**Background**

Surface-science groups move samples and turn small fixings inside ultra-high-vacuum chambers. They need a linear-rotary motion feedthrough: a short arm, worked by hand from outside, that pushes, pulls and turns a tool in the vacuum. Moving it must not let gas in and spoil an experiment.

**Goals**

- Travel of at least 90 mm, and turning without end, both following the hand one to one.
- A working push or pull of 50 N, or a torque of 0.8 Nm, not both at once.
- A forward limit that the user can set, so that samples aren't rammed.
- A hand-worked lock, needing no tools, that holds the tip against the same loads.
- With the arm drawn back, the tip stands 20 to 35 mm in front of the sealing face.

**Constraints**

- Port: DN40CF to ISO 3669, 70 mm across, six M6 bolts on 58.7 mm, copper gasket 48.15 x 37 x 2 mm.
- Tools have a 3 mm round spigot, up to 9 mm long, held by an M2 set screw.
- Chamber pressure down to 1e-10 mbar; helium leak below 1e-10 mbar l/s. No electric power and no extra pump.
- The chamber is baked at 180 °C with the complete arm in place.
- At most 260 mm behind the sealing face, within the flange's 70 mm circle, and under 0.9 kg.
- It must take a 25 N sideways push wherever the hand grips it.
- 300 a year, at a factory cost of no more than 450 euros each.
- The maker is a precision machine shop for vacuum hardware. It has no budget for moulds or dies, and one technician assembles by hand.

**Design reasoning**

## What the port, the hand and the oven ask

Three load cases follow from the brief: 50 N along the shaft, 0.8 Nm about it, and 25 N sideways on the grip. The sideways push is worst with the arm drawn back, because the grip is then farthest from the flange. The 180 °C bake and the 1e-10 mbar together rule out ordinary greases, glues and elastomers on the vacuum side.

## Getting motion through the wall

| Option | At the brief's limits | Result |
|---|---|---|
| Welded bellows | Can't twist without end. At 15 mm effective diameter, 1 bar pulls the shaft in with 0.1 x 177 = 18 N | Out |
| Shaft through sliding seals | Both motions are easy, but each stroke drags gas in; pumping between the seals needs an extra pump | Out |
| Magnets through a closed tube | No moving seal and no air thrust, as the shaft lies wholly in vacuum; the force is limited | Chosen |

The user slides and turns a sleeve on a closed tube, and its magnets drag a shaft inside. The tube is 11 mm outside and 10 mm inside. Against outside pressure it buckles at about E/(4(1-ν²)) x (t/r)³ = 46 MPa, against a load of 0.1 MPa.

A 16 mm tube would give more torque. Scaled with it, the sleeve body, magnets and carrier would grow from 0.27 to 0.58 kg and take the arm past 1 kg.

## Poles that pull both ways

Six poles alternate round the axis, and polarity also alternates along it. If each row had one polarity, only its ends would resist sliding.

The outer magnets' faces lie 5.8 mm from the axis and the inner crowns 4.6 mm. With six poles, the share of field that crosses is (4.6/5.8)³ = 0.50; with twelve it is 0.25.

Each row has seven magnets of 12 mm. I estimate a slip force of at least 66 N or a slip torque of 1.02 Nm, still to be tested. Five per row would scale to 47 N, which is too little. Six would leave only 0.87 Nm.

Samarium-cobalt for 300 °C stands the bake. The outer magnets are plain blocks rather than arcs, for cost. The inner ones are crowned, to come close to the wall.

## A rotor that must not rub

The inner magnets sit in grooves of a magnetic stainless carrier. A welded can, 0.11 mm thick, keeps them in place and their gas out of the vacuum. In the bake it outgrows the carrier: 5.6e-6 x 160 K x 183,000 = 164 MPa, so it is hard-drawn.

Side pull on the rotor may reach about 22 N. A single rear bearing would leave the carrier hanging between it and the flange, over 200 mm apart when drawn back. Two PEEK bearings, about 93 mm apart, carry it instead. Their play takes 0.06 mm of the 0.24 mm between can and tube.

A PEEK bearing in the flange guides the 7.9 mm shaft. Lobes in it, and flats on the travelling bearings, let the tube pump down.

## Stops and length

Flange, gap and stop ring take 27 mm, the stroke 100, the sleeve 100, and the end of the plug 9: 236 mm in all.

A slit ring clamped on the tube sets the forward limit. A snap ring in the end plug stops the sleeve at the rear and comes off for service. If the shaft is pushed in further, its PEEK bearing lands on the plug after 0.55 mm, before any metal does.

## Locking on a thin wall

A thumbscrew turned with 0.15 Nm gives about 0.15/(0.17 x 0.003) = 294 N with a greased thread. Its 2 mm tip alone would press on the 0.5 mm wall with 94 MPa. A brass shoe spreads the force over a quarter of the girth, at about 9 MPa, and an open PEEK bush backs the tube.

With friction of 0.3 on brass and 0.2 on PEEK, the grip is 0.5 x 294 = 147 N, or 0.81 Nm at 5.5 mm radius. The curved contact should add to this, by an amount still to be tested.

## Making 300 a year without moulds

| Piece | Material | Process and what it asks |
|---|---|---|
| Flange | 316L | Turned, then milled; sealing edge, pocket and bore in one chucking |
| Tube | 316L, hard-drawn | Stock 7/16 inch tube, honed and ground |
| Magnet can | 316L, hard-drawn | Stock 3/8 inch tube, honed |
| End plug | 316L | Turned; no wider than the tube |
| Shaft | 316L | Turned and ground; one plain diameter |
| Retainer | 316L | Laser-cut sheet |
| Carrier | 430 | Turned, seats milled; cutter run-out at both ends |
| Sleeve body | 430 | Turned, seats broached straight through |
| End rings, stop ring | 6061-T6 | Turned, milled, anodised; both end rings alike |
| Bearings and bushes | PEEK | Turned from rod |
| Lock shoe | Brass C360 | Milled on a stub; one outline |
| Thumbscrew | 303 | Turned and knurled |

Magnets, screws, spring pin, circlip and snap ring are bought. The two bearing screws are vented, because their holes are blind.

## Putting it together

1. Weld plug and flange to the tube, ream the tube's mouth, leak test and clean.
2. Lay the inner magnets in the carrier, slide on the can and weld it to both collars.
3. Fit the neck bearing, pin the carrier into the shaft, then fit the rear bearing and circlip.
4. Feed the shaft into the tube, magnets first. Fit the front bearing and retainer, and clamp on the stop ring.
5. Build the sleeve: front ring with bush and shoe, body, outer magnets, rear ring with its bush.
6. Push the sleeve over the closed end until the magnet sets line up. Fit the snap ring and thumbscrew.

## Checked against the brief

| Target | Verdict |
|---|---|
| Travel 90 mm | Met: 100 mm as set, 109.3 mm with the stop ring against the flange |
| Endless turning, one to one | Met without load. The coupling is springy: at 50 N the shaft lags by about 12 x asin(50/66)/180° = 3.3 mm, at 0.8 Nm by about 17° |
| 50 N or 0.8 Nm | To be tested; estimate 66 N or 1.02 Nm |
| Forward limit | Met for setting: the stop ring clamps anywhere along the travel. Its hold against a 50 N push is to be tested |
| Lock holds 50 N or 0.8 Nm | To be tested; the torque has almost no margin, so the lock needs a larger knob or a second thumbscrew |
| Tip 20 to 35 mm out | Met: 28 mm |
| DN40CF port | Met: 70 mm across, six 6.7 mm holes on 58.7 mm, a 48.3 mm recess for the 48.15 mm gasket |
| 3 mm tools | Met for fit at 9 mm: socket 10 mm deep. The M2 cross thread, 7 mm in, misses spigots under 6 mm and must move forward. Torque missed by estimate: 0.8 Nm asks 533 N at a round spigot's surface, and a set screw pressing with about 500 N holds 2 x 0.15 x 500 = 150 N. A keyed spigot must be asked of the buyer, then tested |
| 1e-10 mbar, leak rate | To be tested; the wall is all metal and welded |
| No power or extra pump | Met |
| 180 °C bake | To be tested: the materials bear it, but the lock may lose about half its grip |
| 260 mm, 70 mm circle | Met: 236 mm; the knob reaches 17 mm from the axis |
| 0.9 kg | Met: flange 0.33, sleeve body 0.16, magnets 0.08, shaft and carrier 0.08, the rest 0.07; under 0.75 kg |
| 25 N sideways | To be tested: 25 x 221 mm / 41.4 mm³ = 133 MPa in the tube at the flange weld |
| 450 euros | Not costed; stock tube, block magnets and like end rings serve it |

These weak spots remain:

- Force and torque share the same magnets, so neither rating holds in full when both act.
- On overload the coupling jumps 12 mm along and 60° round, and must be pushed back.
- A dry thumbscrew thread roughly halves the grip, so the thread must stay greased. Retighten after a bake. Until the lock is strengthened, half the grip is about 0.4 Nm and misses the brief.
- The lock holds the sleeve; only the magnets hold the shaft, so a locked tip still gives by the coupling's lag. Whether the buyer allows that is an open question.
- Fully out, the tip is up to 137 mm from the flange face and magnifies the bearings' play. This is a transfer arm, not a fine positioner.
- The end of the tool socket has no vent of its own; behind a long spigot it pumps down only through the fit. A vent hole there must be added before release.

design.py (build123d, millimetres) builds the pieces and their assembly, and ends with product, the parts list, where each made piece names the folder of its shop programs. Its other words: bodies: what moves as one, the first standing still; joins: how the copies of a body hold; joints: a tree, each at 0 in the pose drawn; after: joints that move first; holds_by: the pair that keeps a setting, or hand, or load; flexible: thin and springy; stops: copies that meet at the end of a range; couples: gears, screws, belts and cables; order: each copy with the way it comes from, and how far; show: about six seconds of the product at work; stands: false if it is held, hung or bolted down; mounted: what a wall, door or bench holds; comes_out: pulls right out; part_of: the larger machine; yearly: how many are made in a year; spec: the ratings, loads, sizes and flows of such a product.

FILE: design.py
"""Magnetically coupled linear-rotary UHV feedthrough on a DN40CF flange.

Round pieces are drawn about Z, which points away from the chamber; their X is up.
"""
from math import asin, cos, degrees, radians, sin, tan

from build123d import *


M2, M3 = 2, 3
PITCH = {M2: 0.4, M3: 0.5}
CLEAR = {M2: 2.2, M3: 3.4}
EDGE = 0.3

# Flange: DN40CF face to ISO 3669
FLANGE_D, FLANGE_T, FLANGE_EDGE = 70, 12.7, 0.5
BOLTS, BOLT_CIRCLE, BOLT_HOLE = 6, 58.7, 6.7
RECESS_D, FLOOR = 48.3, 1.2
KNIFE_D, KNIFE_TIP, KNIFE_FLANK, KNIFE_BACK = 41.9, 0.65, 20, 20
ROOT_D = 46.7  # the flank ends in a flat root, clear of the gasket
KNIFE_ROOT = KNIFE_TIP + (ROOT_D - KNIFE_D) / 2 * tan(radians(KNIFE_FLANK))
FLOOR_D = KNIFE_D - 2 * (FLOOR - KNIFE_TIP) * tan(radians(KNIFE_BACK))
LEAK_D, LEAK_DEPTH = 3 / 16 * IN, 1.1  # round-bottomed groove for leak testing
LIP_WALL, LIP_DROP, MOAT_W, MOAT_DEPTH = 0.8, 0.5, 1.6, 1.5  # weld lip and its relief

# Front bearing and its retainer
BEARING_D, BOSS_T = 20, 0.5
BEARING_T, BEARING_PLAY, BEARING_FLOAT, BOSS_PLAY = 4, 0.1, 0.1, 0.6  # at 200 C it fills its pocket and leaves the shaft 0.05
POCKET_FLOOR = FLOOR + BEARING_FLOAT + BEARING_T
LOBES, LOBE_D, LOBE_AT = 3, 4.5, 4
RETAINER_D, RETAINER_T, WINDOW_D, RETAINER_GAP, EAR_D, EAR_SPAN = 24, 0.61, 20.4, 18, 6.5, 25
BOSS_FLATS = RETAINER_GAP - BOSS_PLAY
EAR_SLOPE = degrees(asin((RETAINER_D - EAR_D) / EAR_SPAN))
BUTTON_D, BUTTON_H, BUTTON_DOME, BUTTON_CROWN, BUTTON_KEY, KEY_DEPTH = 5.7, 1.65, 3, 2.8, 2, 1.1
BUTTON_L, BUTTON_VENT, BUTTON_TAP, BUTTON_DRILL = 6, 0.8, 6.4, 8

# Tube and end plug: the plug is a cup, whose wall is thick enough for the snap ring's groove
TUBE_D, PLUG_END, PLUG_EDGE = 11, 236, 0.5
TUBE_BORE, WELD_PLAY, PLUG_L, PLUG_SPIGOT, CUP_D, CUP_DEPTH = 10, 0.04, 11, 0.8, 7.8, 3
TUBE_START, TUBE_END = POCKET_FLOOR + LIP_DROP, PLUG_END - PLUG_L
TUBE_L = TUBE_END - TUBE_START

# Sleeve
SLEEVE_AT, SLEEVE_L, BODY_D = 127, 100, 24
RING_D, RING_T, RING_ROUND, RING_BORE = 26, 6, 2, 11.6
RING_RECESS, RING_LIP, RECESS_PLAY = 0.5, 1, 0.04
RING_WEB = RING_T - RING_RECESS
BODY_L = SLEEVE_L - 2 * RING_WEB
BODY_BORE, BODY_EDGE = 14, 0.2
BUSH_D, BUSH_TIGHT, BUSH_BORE, BUSH_PLAY = 14.6, 0.06, 11.16, 0.1  # the bore closes to 11.1 in its seat
BUSH_L = RING_WEB - RING_LIP - BUSH_PLAY
SCREW_SPAN, SCREW_HEAD, SINK_D, CROSS_L, CROSS_W = 18, 3.8, 4.4, 2, 0.5  # ISO 7046 heads in ISO 15065 countersinks
SCREW_HEAD_H = (SINK_D - M2) / 2
SCREW_L, SCREW_TAP, SCREW_DRILL = 10, 5.5, 7

# Stop ring: clamped close behind the flange for the nominal stroke, its place
STROKE, STOP_D, STOP_T, SLIT, CLAMP_AT = 100, 22, 5, 1, 8
CAP_D, CAP_H, CAP_KEY, CAP_L, CAP_BORE, CAP_SEAT = 3.8, 2, 1.5, 8, 4, 3.5
STOP_AT = SLEEVE_AT - STROKE - STOP_T

# Snap ring: the sleeve's rear stop, in the standard groove for an 11 shaft
SNAP_BORE, SNAP_D, SNAP_T, SNAP_GAP, SNAP_GROOVE = 10.5, 13.1, 0.8, 2, 0.9
SNAP_AT = SLEEVE_AT + SLEEVE_L
GROOVE_AT = SNAP_AT + SNAP_T - SNAP_GROOVE - TUBE_END

LOCK_AT, KNOB_D, KNOB_T, KNOB_TOP = 3, 12, 2.5, 17
TIP_D, RELIEF_D, RELIEF_L = 2, 2.3, 1.3
SHOE_W, SHOE_TOP, SHOE_TAPER, SHOE_ROUND, SHOE_PLAY = 10, 8, 15, 1.5, 0.1
SHANK_L = KNOB_TOP - KNOB_T - SHOE_TOP

POLES, RANKS, MAGNET_L, SEAT_PLAY, ROW_PLAY, MAGNET_EDGE = 6, 7, 12, 0.06, 0.15, 0.1
INNER_W, INNER_SEAT, CROWN_R = 3, 3, 4.6
OUTER_W, OUTER_T, OUTER_SEAT = 5, 3, 8.8
MAGNETS_AT = SLEEVE_AT + RING_WEB
ROW_L = RANKS * MAGNET_L + ROW_PLAY
NOSE_L = BODY_L + BUSH_PLAY - ROW_L - ROW_PLAY

# Magnet carrier, measured from the first magnet; a bearing at each end takes the magnets' side pull
CAN_D, CAN_BORE, CAN_PLAY, CAN_LAP = 3 / 8 * IN, 9.3, 0.02, 1.5  # welded to both collars, it seals the magnets in
CAN_L = ROW_L + 2 * CAN_LAP
CORE_FLATS, COLLAR_L, RUNOUT_L = 6.9, 2, 2
SPIGOT_D, SPIGOT_L, SPIGOT_PLAY = 5, 9, 0.02
JOURNAL_D, JOURNAL_PLAY, END_PLAY, TAIL_D, TAIL_L = 6, 0.04, 0.15, 5, 1.2
RIDER_D, RIDER_L, RIDER_FLATS, RIDER_FLAT_AT, RIDER_SLIT = 9.92, 5, 3, 4.5, 1.2
CLIP_BORE, CLIP_D, CLIP_T, CLIP_MOUTH, CLIP_GROOVE = 3.2, 7, 0.6, 2.7, 0.65
NECK_L = RIDER_L + END_PLAY
JOURNAL_AT = ROW_L + COLLAR_L
CLIP_AT = JOURNAL_AT + NECK_L
JOURNAL_END = CLIP_AT + CLIP_GROOVE + TAIL_L
SHOULDER = -COLLAR_L - NECK_L
PIN_D, PIN_L, PIN_AT, PIN_WALL, PIN_TIGHT = 2, 7.5, 4.5, 0.4, 0.04  # both ends lie under the shaft's surface

# Shaft
SHAFT_D, REACH, SHAFT_EDGE, FLAT_L, FLAT_AT = 8, 28, 0.5, 16, 3.2
TOOL_HOLE, SET_SCREW_AT = 3, 7
SHAFT_PLAY, TOOL_DEPTH, SOCKET_L, VENT_D = 0.1, 10, 11, 1
SHAFT_L = REACH + MAGNETS_AT + SHOULDER
VENT_AT = SHAFT_L - SPIGOT_L - VENT_D / 2

BASE = (Align.CENTER, Align.CENTER, Align.MIN)
TOP = (Align.CENTER, Align.CENTER, Align.MAX)
OUTWARD = (Align.MIN, Align.CENTER, Align.MIN)
BOLT_PLACES = PolarLocations(BOLT_CIRCLE / 2, BOLTS, 180 / BOLTS).locations
EAR_PLACES = PolarLocations(EAR_SPAN / 2, 2, 90).locations
LOBE_PLACES = PolarLocations(LOBE_AT, LOBES, 180).locations
SCREW_PLACES = PolarLocations(SCREW_SPAN / 2, 2, 90).locations
SEATS = [(rank, row) for rank in range(RANKS) for row in range(POLES)]
NORTH_SEATS, SOUTH_SEATS = ([seat for seat in SEATS if sum(seat) % 2 == odd] for odd in (0, 1))


def rims(part, d):
    """The circular edges of one diameter, from front to back."""
    return part.edges().filter_by(GeomType.CIRCLE).filter_by(lambda e: abs(2 * e.radius - d) < 0.001).sort_by(Axis.Z)


def make_flange():
    lip_r = TUBE_D / 2 + LIP_WALL
    with BuildPart() as flange:
        Cylinder(FLANGE_D / 2, FLANGE_T, align=BASE)
        chamfer(rims(flange, FLANGE_D), FLANGE_EDGE)
        with BuildSketch(Plane.XZ):  # gasket recess with the knife edge
            Polygon((0, 0), (RECESS_D / 2, 0), (RECESS_D / 2, KNIFE_ROOT), (ROOT_D / 2, KNIFE_ROOT),
                    (KNIFE_D / 2, KNIFE_TIP), (FLOOR_D / 2, FLOOR), (0, FLOOR), align=None)
        revolve(axis=Axis.Z, mode=Mode.SUBTRACT)
        Cylinder(BEARING_D / 2, POCKET_FLOOR, align=BASE, mode=Mode.SUBTRACT)
        Cylinder(lip_r, TUBE_START, align=BASE, mode=Mode.SUBTRACT)
        with BuildSketch(Plane.XY.offset(POCKET_FLOOR)):
            Circle(lip_r + MOAT_W)
            Circle(lip_r, mode=Mode.SUBTRACT)
        extrude(amount=MOAT_DEPTH, mode=Mode.SUBTRACT)
        Hole((TUBE_D + WELD_PLAY) / 2)
        with Locations(BOLT_PLACES):
            Hole(BOLT_HOLE / 2)
        with Locations(EAR_PLACES):
            Cylinder(M3 / 2, FLOOR + BUTTON_TAP, align=BASE, mode=Mode.SUBTRACT)
            Cylinder((M3 - PITCH[M3]) / 2, FLOOR + BUTTON_DRILL, align=BASE, mode=Mode.SUBTRACT)
        with BuildSketch(Plane.YZ.offset(FLANGE_D / 2)):
            with Locations((0, LEAK_DEPTH - LEAK_D / 2)):
                Circle(LEAK_D / 2)
        extrude(amount=(RECESS_D - FLANGE_D) / 2 - EDGE, mode=Mode.SUBTRACT)
    return flange.part


def make_tube():
    with BuildPart() as tube:
        Cylinder(TUBE_D / 2, TUBE_L, align=BASE)
        Hole(TUBE_BORE / 2)
    return tube.part


def make_end_plug():
    with BuildPart() as plug:
        Cylinder(TUBE_D / 2, PLUG_L, align=BASE)
        chamfer(rims(plug, TUBE_D)[-1], PLUG_EDGE)
        Cylinder((TUBE_BORE - WELD_PLAY) / 2, PLUG_SPIGOT, align=TOP)
        with Locations((0, 0, -PLUG_SPIGOT)):  # clears journal and clip: a shaft that is pushed in lands on its PEEK bearing
            Cylinder(CUP_D / 2, CUP_DEPTH, align=BASE, mode=Mode.SUBTRACT)
        with BuildSketch(Plane.XY.offset(GROOVE_AT)):
            Circle(TUBE_D / 2)
            Circle(SNAP_BORE / 2, mode=Mode.SUBTRACT)
        extrude(amount=SNAP_GROOVE, mode=Mode.SUBTRACT)
    return plug.part


def make_front_bearing():
    with BuildPart() as bearing:
        Cylinder((BEARING_D - BEARING_PLAY) / 2, BEARING_T, align=BASE)
        with BuildSketch():  # a boss with two flats keys it in the retainer
            Circle((BEARING_D - BEARING_PLAY) / 2)
            Rectangle(BEARING_D, BOSS_FLATS, mode=Mode.INTERSECT)
        extrude(amount=-BOSS_T)
        Hole(SHAFT_D / 2)
        with Locations(LOBE_PLACES):  # the tube pumps down through the lobes
            Hole(LOBE_D / 2)
    return bearing.part


def make_retainer():
    with BuildPart() as retainer:
        with BuildSketch():
            with BuildLine():
                hub = CenterArc((0, 0), RETAINER_D / 2, 0, EAR_SLOPE)
                ear = CenterArc((0, EAR_SPAN / 2), EAR_D / 2, EAR_SLOPE, 90 - EAR_SLOPE)
                Line(hub @ 1, ear @ 0)
                mirror(about=Plane.YZ)
                mirror(about=Plane.XZ)
            make_face()
            with Locations(EAR_PLACES):
                Circle(CLEAR[M3] / 2, mode=Mode.SUBTRACT)
        extrude(amount=RETAINER_T)
        with BuildSketch():  # the window's two straight sides overlap the bearing
            Circle(WINDOW_D / 2)
            Rectangle(RETAINER_D, RETAINER_GAP, mode=Mode.INTERSECT)
        extrude(amount=RETAINER_T, mode=Mode.SUBTRACT)
    return retainer.part


def make_shaft():
    with BuildPart() as shaft:
        Cylinder((SHAFT_D - SHAFT_PLAY) / 2, SHAFT_L, align=BASE)
        chamfer(rims(shaft, SHAFT_D - SHAFT_PLAY), SHAFT_EDGE)
        Cylinder(TOOL_HOLE / 2, TOOL_DEPTH, align=BASE, mode=Mode.SUBTRACT)  # 3 H7 for a tool's spigot
        with Locations((0, 0, SHAFT_L)):
            Hole(SPIGOT_D / 2, SOCKET_L)
        with Locations((FLAT_AT, 0, 0)):
            Box(SHAFT_D, SHAFT_D, FLAT_L, align=OUTWARD, mode=Mode.SUBTRACT)
        with Locations(Plane.ZX * Pos(SET_SCREW_AT, 0, SHAFT_D / 2)):  # for the tool's set screw
            Hole(M2 / 2, SHAFT_D / 2)
        with Locations(Plane.YZ * Pos(0, VENT_AT, SHAFT_D / 2)):  # vents the socket
            Hole(VENT_D / 2, SHAFT_D / 2)
        with Locations(Plane.YZ * Pos(0, SHAFT_L - PIN_AT)):
            Hole(PIN_D / 2)
    return shaft.part


def make_carrier():
    collar_d, journal_d, spigot_d = CAN_BORE - CAN_PLAY, JOURNAL_D - JOURNAL_PLAY, SPIGOT_D - SPIGOT_PLAY
    with BuildPart() as carrier:
        Cylinder(spigot_d / 2, SPIGOT_L - SHOULDER, align=TOP)
        Cylinder(journal_d / 2, -SHOULDER, align=TOP)
        Cylinder(journal_d / 2, CLIP_AT, align=BASE)
        with Locations((0, 0, -COLLAR_L), (0, 0, ROW_L)):  # the collars take the magnets' thrust
            Cylinder(collar_d / 2, COLLAR_L, align=BASE)
        with Locations((0, 0, JOURNAL_END)):  # groove to DIN 6799
            Cylinder(CLIP_BORE / 2, TAIL_L + CLIP_GROOVE, align=TOP)
            Cylinder(TAIL_D / 2, TAIL_L, align=TOP)
        chamfer([rims(carrier, spigot_d)[0], *rims(carrier, collar_d)[1::2], rims(carrier, TAIL_D)[-1]], EDGE)
        with BuildSketch(Plane.XY.offset(RUNOUT_L)):  # the ribs between the seats take the torque
            RegularPolygon(CORE_FLATS / 2, POLES, major_radius=False, rotation=180 / POLES)
            with PolarLocations(INNER_SEAT, POLES):
                Rectangle(CROWN_R, INNER_W + SEAT_PLAY, align=OUTWARD[:2], mode=Mode.SUBTRACT)
        extrude(amount=ROW_L - 2 * RUNOUT_L)
        with Locations(Plane.YZ * Pos(0, SHOULDER - PIN_AT)):
            Hole(PIN_D / 2)
    return carrier.part


def make_carrier_bearing():
    with BuildPart() as bearing:
        Cylinder(RIDER_D / 2, RIDER_L, align=BASE)
        chamfer(rims(bearing, RIDER_D), EDGE)
        Hole(JOURNAL_D / 2)
        with PolarLocations(RIDER_FLAT_AT, RIDER_FLATS):  # vents for the tube's closed end
            Box(RIDER_D, RIDER_D, RIDER_L, align=OUTWARD, mode=Mode.SUBTRACT)
        Box(RIDER_D, RIDER_SLIT, RIDER_L, align=OUTWARD, mode=Mode.SUBTRACT)  # takes up growth at bakeout
    return bearing.part


def make_sleeve_body():
    with BuildPart() as body:
        with BuildSketch():
            Circle(BODY_D / 2)
            Circle(BODY_BORE / 2, mode=Mode.SUBTRACT)
            with PolarLocations(OUTER_SEAT - OUTER_T / 2, POLES):
                Rectangle(OUTER_T, OUTER_W + SEAT_PLAY, mode=Mode.SUBTRACT)
        extrude(amount=BODY_L)
        chamfer(rims(body, BODY_D), BODY_EDGE)
        with Locations(Rot(180, 0, 0), Pos(0, 0, BODY_L)), Locations(SCREW_PLACES):
            Hole(M2 / 2, SCREW_TAP)
            Hole((M2 - PITCH[M2]) / 2, SCREW_DRILL)
    return body.part


def shoe_outline(play=0):
    """A keystone: the shoe can't drop through the lock bush when the sleeve is off the tube."""
    with BuildSketch() as outline:
        with Locations((SHOE_TOP / 2, 0)):
            Trapezoid(SHOE_W, SHOE_TOP, 90 - SHOE_TAPER, rotation=90)
        fillet(outline.vertices().group_by(Axis.X)[-1], SHOE_ROUND)
        if play:
            offset(amount=play)
    return outline.sketch


def make_end_ring():
    with BuildPart() as ring:
        Cylinder(RING_D / 2, RING_T, align=BASE)
        fillet(rims(ring, RING_D)[0], RING_ROUND)
        chamfer(rims(ring, RING_D)[-1], EDGE)
        with Locations((0, 0, RING_T)):
            CounterBoreHole(RING_BORE / 2, BUSH_D / 2, RING_T - RING_LIP)
            Hole((BODY_D + RECESS_PLAY) / 2, RING_RECESS)
        with BuildSketch(Plane.XY.offset(RING_LIP)):
            add(shoe_outline(SHOE_PLAY))
        extrude(amount=RING_T, mode=Mode.SUBTRACT)
        with Locations(Rot(180, 0, 0)), Locations(SCREW_PLACES):
            CounterSinkHole(CLEAR[M2] / 2, SINK_D / 2, counter_sink_angle=90)
        with Locations(Plane.YZ * Pos(0, LOCK_AT, RING_D / 2)):
            Hole(M3 / 2, RING_D / 2)
    return ring.part


def make_ring_bush():
    with BuildPart() as bush:
        Cylinder((BUSH_D + BUSH_TIGHT) / 2, BUSH_L, align=BASE)
        chamfer(rims(bush, BUSH_D + BUSH_TIGHT)[0], EDGE)
        Cylinder((BODY_BORE - BUSH_PLAY) / 2, BUSH_L + NOSE_L, align=BASE)  # the nose backs the outer magnets
        Hole(BUSH_BORE / 2)
    return bush.part


def make_lock_bush():
    with BuildPart() as bush:
        Cylinder((BUSH_D + BUSH_TIGHT) / 2, BUSH_L, align=BASE)
        chamfer(rims(bush, BUSH_D + BUSH_TIGHT)[0], EDGE)
        Hole(BUSH_BORE / 2)
        extrude(shoe_outline(SHOE_PLAY), BUSH_L, mode=Mode.SUBTRACT)  # the shoe stands in this gap and keys the bush
    return bush.part


def make_lock_shoe():
    with BuildPart() as shoe:
        extrude(shoe_outline(), BUSH_L)
        Hole(TUBE_D / 2)
    return shoe.part


def make_stop_ring():
    with BuildPart() as ring:
        Cylinder(STOP_D / 2, STOP_T, align=BASE)
        chamfer(rims(ring, STOP_D), EDGE)
        Hole(TUBE_D / 2)
        with Locations((0, STOP_D / 2)):
            Box(SLIT, STOP_D, STOP_T, align=BASE, mode=Mode.SUBTRACT)
        with Locations(Plane.ZY * Pos(STOP_T / 2, CLAMP_AT, STOP_D / 2)):
            CounterBoreHole(CLEAR[M2] / 2, CAP_BORE / 2, STOP_D / 2 - CAP_SEAT, STOP_D / 2)
            Hole(M2 / 2)
    return ring.part


def make_thumbscrew():
    with BuildPart() as screw:
        Cylinder(M3 / 2, SHANK_L - RELIEF_L, align=BASE)
        chamfer(rims(screw, M3)[0], (M3 - TIP_D) / 2)
        Cylinder(RELIEF_D / 2, SHANK_L, align=BASE)
        with Locations((0, 0, SHANK_L)):
            Cylinder(KNOB_D / 2, KNOB_T, align=BASE)  # the rim is knurled on the lathe and drawn plain
        chamfer(rims(screw, KNOB_D), EDGE)
    return screw.part


def make_magnet_can():
    with BuildPart() as can:
        Cylinder(CAN_D / 2, CAN_L, align=BASE)
        Hole(CAN_BORE / 2)
    return can.part


def make_inner_magnet():
    with BuildPart() as magnet:
        Box(CROWN_R, INNER_W, MAGNET_L, align=OUTWARD)
        with Locations((-INNER_SEAT, 0)):  # crowned to the can's bore
            Cylinder(CROWN_R, MAGNET_L, rotation=(0, 0, 180), align=BASE, mode=Mode.INTERSECT)
        chamfer(magnet.edges(), MAGNET_EDGE)
    return magnet.part


def make_outer_magnet():
    with BuildPart() as magnet:
        Box(OUTER_T, OUTER_W, MAGNET_L, align=OUTWARD)
        chamfer(magnet.edges(), MAGNET_EDGE)
    return magnet.part


def make_bearing_screw():
    with BuildPart() as screw:
        with BuildSketch(Plane.XZ):
            with BuildLine():
                side = Polyline((BUTTON_CROWN / 2, BUTTON_H), (0, BUTTON_H), (0, 0), (BUTTON_D / 2, 0), (BUTTON_D / 2, EDGE))
                RadiusArc(side @ 0, side @ 1, BUTTON_DOME)
            make_face()
        revolve(axis=Axis.Z)
        Cylinder(M3 / 2, BUTTON_L, align=TOP)
        chamfer(rims(screw, M3)[0], EDGE)
        with BuildSketch(Plane.XY.offset(BUTTON_H)):
            RegularPolygon(BUTTON_KEY / 2, 6, major_radius=False)
        extrude(amount=-KEY_DEPTH, mode=Mode.SUBTRACT)
        Hole(BUTTON_VENT / 2)
    return screw.part


def make_ring_screw():
    with BuildPart() as screw:
        Cone(M2 / 2, SINK_D / 2, SCREW_HEAD_H, align=TOP)
        Cylinder(SCREW_HEAD / 2, SCREW_HEAD_H, align=TOP, mode=Mode.INTERSECT)
        Cylinder(M2 / 2, SCREW_L, align=TOP)
        chamfer(rims(screw, M2)[0], PITCH[M2] / 2)
        for plane in (Plane.XZ, Plane.YZ):  # cross recess
            with BuildSketch(plane):
                Polygon((-CROSS_L / 2, 0), (0, -KEY_DEPTH), (CROSS_L / 2, 0), align=None)
            extrude(amount=CROSS_W / 2, both=True, mode=Mode.SUBTRACT)
    return screw.part


def make_clamp_screw():
    with BuildPart() as screw:
        Cylinder(CAP_D / 2, CAP_H, align=BASE)
        Cylinder(M2 / 2, CAP_L, align=TOP)
        chamfer(rims(screw, M2)[0], PITCH[M2] / 2)
        with BuildSketch(Plane.XY.offset(CAP_H)):
            RegularPolygon(CAP_KEY / 2, 6, major_radius=False)
        extrude(amount=-KEY_DEPTH, mode=Mode.SUBTRACT)
    return screw.part


def make_cross_pin():
    with BuildPart() as pin:
        Cylinder((PIN_D + PIN_TIGHT) / 2, PIN_L, align=BASE)
        chamfer(rims(pin, PIN_D + PIN_TIGHT), PIN_WALL / 2)
        Hole(PIN_D / 2 - PIN_WALL)
        Box(PIN_D, PIN_WALL / 2, PIN_L, align=OUTWARD, mode=Mode.SUBTRACT)
    return pin.part


def make_circlip():
    with BuildPart() as clip:
        Cylinder(CLIP_D / 2, CLIP_T, align=BASE)
        Hole(CLIP_BORE / 2)
        Box(CLIP_D, CLIP_MOUTH, CLIP_T, align=OUTWARD, mode=Mode.SUBTRACT)
    return clip.part


def make_snap_ring():
    with BuildPart() as ring:
        Cylinder(SNAP_D / 2, SNAP_T, align=BASE)
        Hole(SNAP_BORE / 2)
        Box(SNAP_D, SNAP_GAP, SNAP_T, align=OUTWARD, mode=Mode.SUBTRACT)
    return ring.part


HEIGHT = FLANGE_D / 2
LOCK_Y = SLEEVE_AT + LOCK_AT
CLAMP_Y = STOP_AT + STOP_T / 2


def at(y):
    """A place on the feedthrough's axis, y behind the flange face."""
    return Location(Plane((0, y, HEIGHT), x_dir=(0, 0, 1), z_dir=(0, 1, 0)))


def magnet_places(radius, seats):
    return [at(MAGNETS_AT + rank * MAGNET_L) * Rot(0, 0, row * 360 / POLES) * Pos(radius, 0) for rank, row in seats]


if __name__ == "__main__":
    ring, ring_screw, bearing_screw = make_end_ring(), make_ring_screw(), make_bearing_screw()
    inner, outer, bearing = make_inner_magnet(), make_outer_magnet(), make_carrier_bearing()
    flip = Rot(180, 0, 0)
    ends = [at(SLEEVE_AT), at(SLEEVE_AT + SLEEVE_L) * flip]
    assembly = Compound(children=[
        at(0) * make_flange(),  # Flange-1
        at(TUBE_START) * make_tube(),  # Tube-1
        at(TUBE_END) * make_end_plug(),  # End plug-1
        at(SNAP_AT) * make_snap_ring(),  # Snap ring-1
        at(FLOOR + BEARING_FLOAT) * make_front_bearing(),  # Front bearing-1
        at(FLOOR - RETAINER_T) * make_retainer(),  # Retainer-1
        *[at(FLOOR - RETAINER_T) * place * flip * bearing_screw for place in EAR_PLACES],  # Bearing screw
        at(STOP_AT) * make_stop_ring(),  # Stop ring-1
        Pos(CLAMP_AT, CLAMP_Y, HEIGHT - CAP_SEAT) * flip * make_clamp_screw(),  # Clamp screw-1
        at(-REACH) * make_shaft(),  # Shaft-1
        at(MAGNETS_AT) * make_carrier(),  # Carrier-1
        at(MAGNETS_AT + SHOULDER - PIN_AT) * Pos(-PIN_L / 2, 0) * Rot(0, 90, 0) * make_cross_pin(),  # Cross pin-1
        *[place * inner for place in magnet_places(INNER_SEAT, NORTH_SEATS)],  # Inner magnet north
        *[place * inner for place in magnet_places(INNER_SEAT, SOUTH_SEATS)],  # Inner magnet south
        at(MAGNETS_AT - CAN_LAP) * make_magnet_can(),  # Magnet can-1
        at(MAGNETS_AT - COLLAR_L) * flip * bearing,  # Carrier bearing-1
        at(MAGNETS_AT + JOURNAL_AT) * bearing,  # Carrier bearing-2
        at(MAGNETS_AT + CLIP_AT) * make_circlip(),  # Circlip-1
        at(MAGNETS_AT) * make_sleeve_body(),  # Sleeve body-1
        *[place * outer for place in magnet_places(OUTER_SEAT - OUTER_T, SEATS)],  # Outer magnet
        *[end * ring for end in ends],  # End ring
        ends[0] * Pos(0, 0, RING_LIP) * make_lock_bush(),  # Lock bush-1
        ends[0] * Pos(0, 0, RING_LIP) * make_lock_shoe(),  # Lock shoe-1
        ends[1] * Pos(0, 0, RING_LIP) * make_ring_bush(),  # Ring bush-1
        *[end * place * flip * ring_screw for end in ends for place in SCREW_PLACES],  # Ring screw
        Pos(0, LOCK_Y, HEIGHT + SHOE_TOP) * make_thumbscrew(),  # Thumbscrew-1
    ])


def copies(name, count):
    return [f"{name}-{n + 1}" for n in range(count)]


def put(names, way, travel):
    return {"put": names, "from": way, "travel": travel}


def lay(names, seats):
    """Inner magnets of one polarity go into their seats from the side, row by row."""
    return [put([name for name, seat in zip(names, seats) if seat[1] == row], [sin(radians(angle)), 0, cos(radians(angle))], 10)
            for row, angle in enumerate(range(0, 360, 360 // POLES))]


def thread(male, d, start, end):
    return {"male": male, "d": d, "pitch": PITCH[d], "from": start, "to": end}


FRONT, BACK, UP, DOWN = [0, -1, 0], [0, 1, 0], [0, 0, 1], [0, 0, -1]
NORTHS, SOUTHS = copies("Inner magnet north", len(NORTH_SEATS)), copies("Inner magnet south", len(SOUTH_SEATS))
INNERS, OUTERS = NORTHS + SOUTHS, copies("Outer magnet", len(SEATS))
STAINLESS = {"material": "stainless steel 316L", "finish": "stainless steel"}
MAGNETIC = {"material": "stainless steel 430", "finish": "stainless steel"}
BLUE = {"material": "aluminium 6061-T6", "finish": "#123f78 anodised"}
PEEK = {"material": "PEEK", "finish": "#b9ab94 plastic"}
SMCO = {"material": "magnet SmCo", "finish": "steel"}
GRADE = "ground +0/-0.03, remanence 1.1 T, for 300 C, magnetised through its thickness"
CROWNED = f"crowned SmCo magnet {MAGNET_L} x {INNER_W} x {CROWN_R - INNER_SEAT:.1f}, {GRADE}"
SPRING = {"material": "stainless spring steel 301", "finish": "stainless steel"}

product = {
    "name": "UHV linear-rotary motion feedthrough",
    "yearly": 300,
    "pieces": {
        "Flange": {"folder": "flange", **STAINLESS},
        "Tube": {"folder": "tube", **STAINLESS},  # hard-drawn to a yield of 690 MPa for the lock
        "End plug": {"folder": "end_plug", **STAINLESS},
        "Front bearing": {"folder": "front_bearing", "material": "PEEK", "finish": "white plastic"},  # unfilled rod, pigmented white
        "Retainer": {"folder": "retainer", **STAINLESS},
        "Shaft": {"folder": "shaft", **STAINLESS},
        "Carrier": {"folder": "carrier", **MAGNETIC},
        "Magnet can": {"folder": "magnet_can", **STAINLESS},  # hard-drawn, to bear 185 MPa of growth against the carrier at 200 C
        "Carrier bearing": {"folder": "carrier_bearing", **PEEK},
        "Sleeve body": {"folder": "sleeve_body", **MAGNETIC},
        "End ring": {"folder": "end_ring", **BLUE,
                     "threads": [thread(False, M3, [RING_D / 2, 0, LOCK_AT], [SHOE_TOP + SHOE_PLAY, 0, LOCK_AT])]},
        "Stop ring": {"folder": "stop_ring", **BLUE},
        "Ring bush": {"folder": "ring_bush", **PEEK},
        "Lock bush": {"folder": "lock_bush", **PEEK},
        "Lock shoe": {"folder": "lock_shoe", "material": "brass C360", "finish": "brass"},
        "Thumbscrew": {"folder": "thumbscrew", "material": "stainless steel 303", "finish": "stainless steel",
                       "threads": [thread(True, M3, [0, 0, 0], [0, 0, SHANK_L - RELIEF_L])]},
        "Inner magnet north": {"bought": f"{CROWNED}, north on the crown", "grams": 0.46, **SMCO},
        "Inner magnet south": {"bought": f"{CROWNED}, south on the crown", "grams": 0.46, **SMCO},
        "Outer magnet": {"bought": f"SmCo block magnet {MAGNET_L} x {OUTER_W} x {OUTER_T}, {GRADE}", "grams": 1.51, **SMCO},
        "Bearing screw": {"bought": f"vented button head screw M3x{BUTTON_L}, stainless A4, silver-plated", "grams": 0.5, **STAINLESS,
                          "threads": [thread(True, M3, [0, 0, 0], [0, 0, -BUTTON_L])]},
        "Ring screw": {"bought": f"countersunk cross-recess screw ISO 7046 M2x{SCREW_L}, stainless A4", "grams": 0.3, **STAINLESS,
                       "threads": [thread(True, M2, [0, 0, -SCREW_HEAD_H], [0, 0, -SCREW_L])]},
        "Clamp screw": {"bought": f"ISO4762 M2x{CAP_L}", **STAINLESS},
        "Cross pin": {"bought": f"slotted spring pin {PIN_D}x{PIN_L}, ISO 8752 cut to length, stainless", "grams": 0.12, **SPRING},
        "Circlip": {"bought": f"DIN6799 {CLIP_BORE}", **SPRING},
        "Snap ring": {"bought": f"snap ring for shafts SW {TUBE_D} x {SNAP_T}, stainless", "grams": 0.3, "flexible": True, **SPRING},
    },
    "bodies": {
        "housing": ["Flange-1", "Tube-1", "End plug-1", "Snap ring-1", "Front bearing-1", "Retainer-1", *copies("Bearing screw", 2)],
        "stop ring": ["Stop ring-1"],
        "clamp screw": ["Clamp screw-1"],
        "sleeve": ["Sleeve body-1", *OUTERS, *copies("End ring", 2), "Ring bush-1", "Lock bush-1", "Lock shoe-1", *copies("Ring screw", 4)],
        "shaft": ["Shaft-1", "Carrier-1", "Cross pin-1", *INNERS, "Magnet can-1", "Circlip-1"],
        "neck bearing": ["Carrier bearing-1"],
        "rear bearing": ["Carrier bearing-2"],
        "thumbscrew": ["Thumbscrew-1"],
    },
    "joins": [
        ["Tube-1", "Flange-1", "weld"],  # TIG edge weld without filler, from the vacuum side; the mouth is then reamed
        ["End plug-1", "Tube-1", "weld"],  # orbital TIG through the wall, dressed flush
        ["Magnet can-1", "Carrier-1", "weld"],  # a pulsed-laser seam round each collar, helium tested
        ["Snap ring-1", "End plug-1", "snap"],
        ["Cross pin-1", "Shaft-1", "press"],  # the pin springs in from 2.3 across and is drawn as fitted
        ["Cross pin-1", "Carrier-1", "press"],
        ["Ring bush-1", "End ring-2", "press"],  # the open lock bush is shut in between its ring's lip and the body
        *[[magnet, "Carrier-1", "magnet"] for magnet in INNERS],
        *[[magnet, "Sleeve body-1", "magnet"] for magnet in OUTERS],
    ],
    "joints": [
        # The stroke is that of the stop ring as set, and 109.3 with the ring against the flange
        {"name": "sleeve", "type": "turn-slide", "on": "housing", "moves": "sleeve", "at": [0, LOCK_Y, HEIGHT], "axis": FRONT,
         "range": [0, STROKE], "after": {"lock": 360}, "holds_by": ["Lock shoe-1", "Tube-1"]},
        {"name": "shaft", "type": "turn-slide", "on": "housing", "moves": "shaft", "at": [0, FLOOR, HEIGHT], "axis": FRONT,
         "range": [0, STROKE]},
        {"name": "neck", "type": "hinge", "on": "shaft", "moves": "neck bearing", "at": [0, MAGNETS_AT - COLLAR_L, HEIGHT], "axis": FRONT},
        {"name": "journal", "type": "hinge", "on": "shaft", "moves": "rear bearing", "at": [0, MAGNETS_AT + JOURNAL_AT, HEIGHT], "axis": FRONT},
        # At 0 the thumbscrew holds the shoe on the tube; a further quarter turn takes up the bush's play and grips
        {"name": "lock", "type": "screw", "on": "sleeve", "moves": "thumbscrew", "at": [0, LOCK_Y, HEIGHT + RING_D / 2],
         "axis": UP, "pitch": PITCH[M3], "range": [0, 360 * SHANK_L / PITCH[M3]], "comes_out": True},
        {"name": "stop", "type": "turn-slide", "on": "housing", "moves": "stop ring", "at": [0, CLAMP_Y, HEIGHT], "axis": BACK,
         "range": [FLANGE_T - STOP_AT, STROKE], "after": {"clamp": 360}, "holds_by": ["Stop ring-1", "Tube-1"]},
        {"name": "clamp", "type": "screw", "on": "stop ring", "moves": "clamp screw", "at": [CLAMP_AT, CLAMP_Y, HEIGHT],
         "axis": DOWN, "pitch": PITCH[M2], "range": [0, 360 * CAP_L / PITCH[M2]], "comes_out": True},
    ],
    # No gearing: the magnet sets lock to each other through the tube wall, with a springy lag
    "couples": [{"follows": f"shaft.{motion}", "drive": f"sleeve.{motion}", "ratio": 1,
                 "between": [INNERS[0], OUTERS[0]]} for motion in ("slide", "turn")],
    "stops": [
        {"joint": "sleeve.slide", "at": 0, "between": ["End ring-2", "Snap ring-1"]},
        {"joint": "sleeve.slide", "at": STROKE, "between": ["End ring-1", "Stop ring-1"]},
        {"joint": "stop.slide", "at": FLANGE_T - STOP_AT, "between": ["Stop ring-1", "Flange-1"]},
        {"joint": "stop.slide", "at": STROKE, "between": ["Stop ring-1", "End ring-1"]},
    ],
    "order": [
        {"put": ["Tube-1"]},
        put(["End plug-1"], BACK, 10),
        put(["Flange-1"], FRONT, 20),
        {"group": "shaft", "steps": [
            {"put": ["Carrier-1"]},
            *lay(NORTHS, NORTH_SEATS),
            *lay(SOUTHS, SOUTH_SEATS),
            put(["Magnet can-1"], BACK, 115),
            put(["Carrier bearing-1"], FRONT, 25),
            put(["Shaft-1"], FRONT, 20),
            put(["Cross pin-1"], UP, 15),
            put(["Carrier bearing-2"], BACK, 25),
            put(["Circlip-1"], DOWN, 15),
        ]},
        put(["@shaft"], FRONT, PLUG_END),
        put(["Front bearing-1"], FRONT, 45),
        put(["Retainer-1"], FRONT, 45),
        put(copies("Bearing screw", 2), FRONT, 45),
        put(["Stop ring-1"], BACK, PLUG_END),
        put(["Clamp screw-1"], DOWN, 20),
        {"group": "front ring", "steps": [{"put": ["End ring-1"]}, put(["Lock bush-1"], BACK, 10), put(["Lock shoe-1"], BACK, 10)]},
        {"group": "rear ring", "steps": [{"put": ["End ring-2"]}, put(["Ring bush-1"], FRONT, 10)]},
        {"group": "sleeve", "steps": [
            {"put": ["Sleeve body-1"]},
            put(["@front ring"], FRONT, 10),
            put(["Ring screw-1", "Ring screw-2"], FRONT, 15),
            *[put(OUTERS[n:n + POLES], BACK, SLEEVE_L) for n in range(0, len(OUTERS), POLES)],  # north outward in NORTH_SEATS, else inward
            put(["@rear ring"], BACK, 10),
            put(["Ring screw-3", "Ring screw-4"], BACK, 15),
        ]},
        put(["@sleeve"], BACK, 120),  # pushed through the magnetic detents while the shaft is held
        put(["Snap ring-1"], BACK, 15),
        put(["Thumbscrew-1"], UP, 15),
    ],
    "show": [
        {"move": {"lock": 360}, "seconds": 0.7},
        {"move": {"sleeve.slide": STROKE}, "seconds": 1.6},
        {"move": {"sleeve.turn": 360}, "seconds": 1.6},
        {"move": {"sleeve.slide": 0}, "seconds": 1.6},
        {"move": {"lock": 0}, "seconds": 0.7},
    ],
    "stands": False,
    "mounted": ["Flange-1"],
    "part_of": "UHV chamber",
    "spec": {
        "mates": [["Flange-1", "CF40 flange", [0, 0, HEIGHT], FRONT]],
        "vacuum": ["Flange-1", "Tube-1", "End plug-1"], "mbar": 1e-11, "bake_c": 200, "range_c": [20, 200],  # force and torque are rated at 20 C
        "size": [REACH + PLUG_END, FLANGE_D, FLANGE_D],
        "work": [{"drive": "sleeve.slide", "by": "hand", "out": "shaft.slide", "travel": STROKE, "newtons": 60},
                 {"drive": "sleeve.turn", "by": "hand", "out": "shaft.turn", "travel": 360, "newtons": 1000}],
        "loads": [{"on": "Shaft-1", "newtons": 60, "way": BACK, "at": [0, -REACH, HEIGHT]},
                  {"joint": "sleeve.slide", "newtons": 60}, {"joint": "shaft.turn", "newton_metres": 1},
                  {"in": "Tube-1", "bar": 1}],  # the pressure acts from outside
    },
}
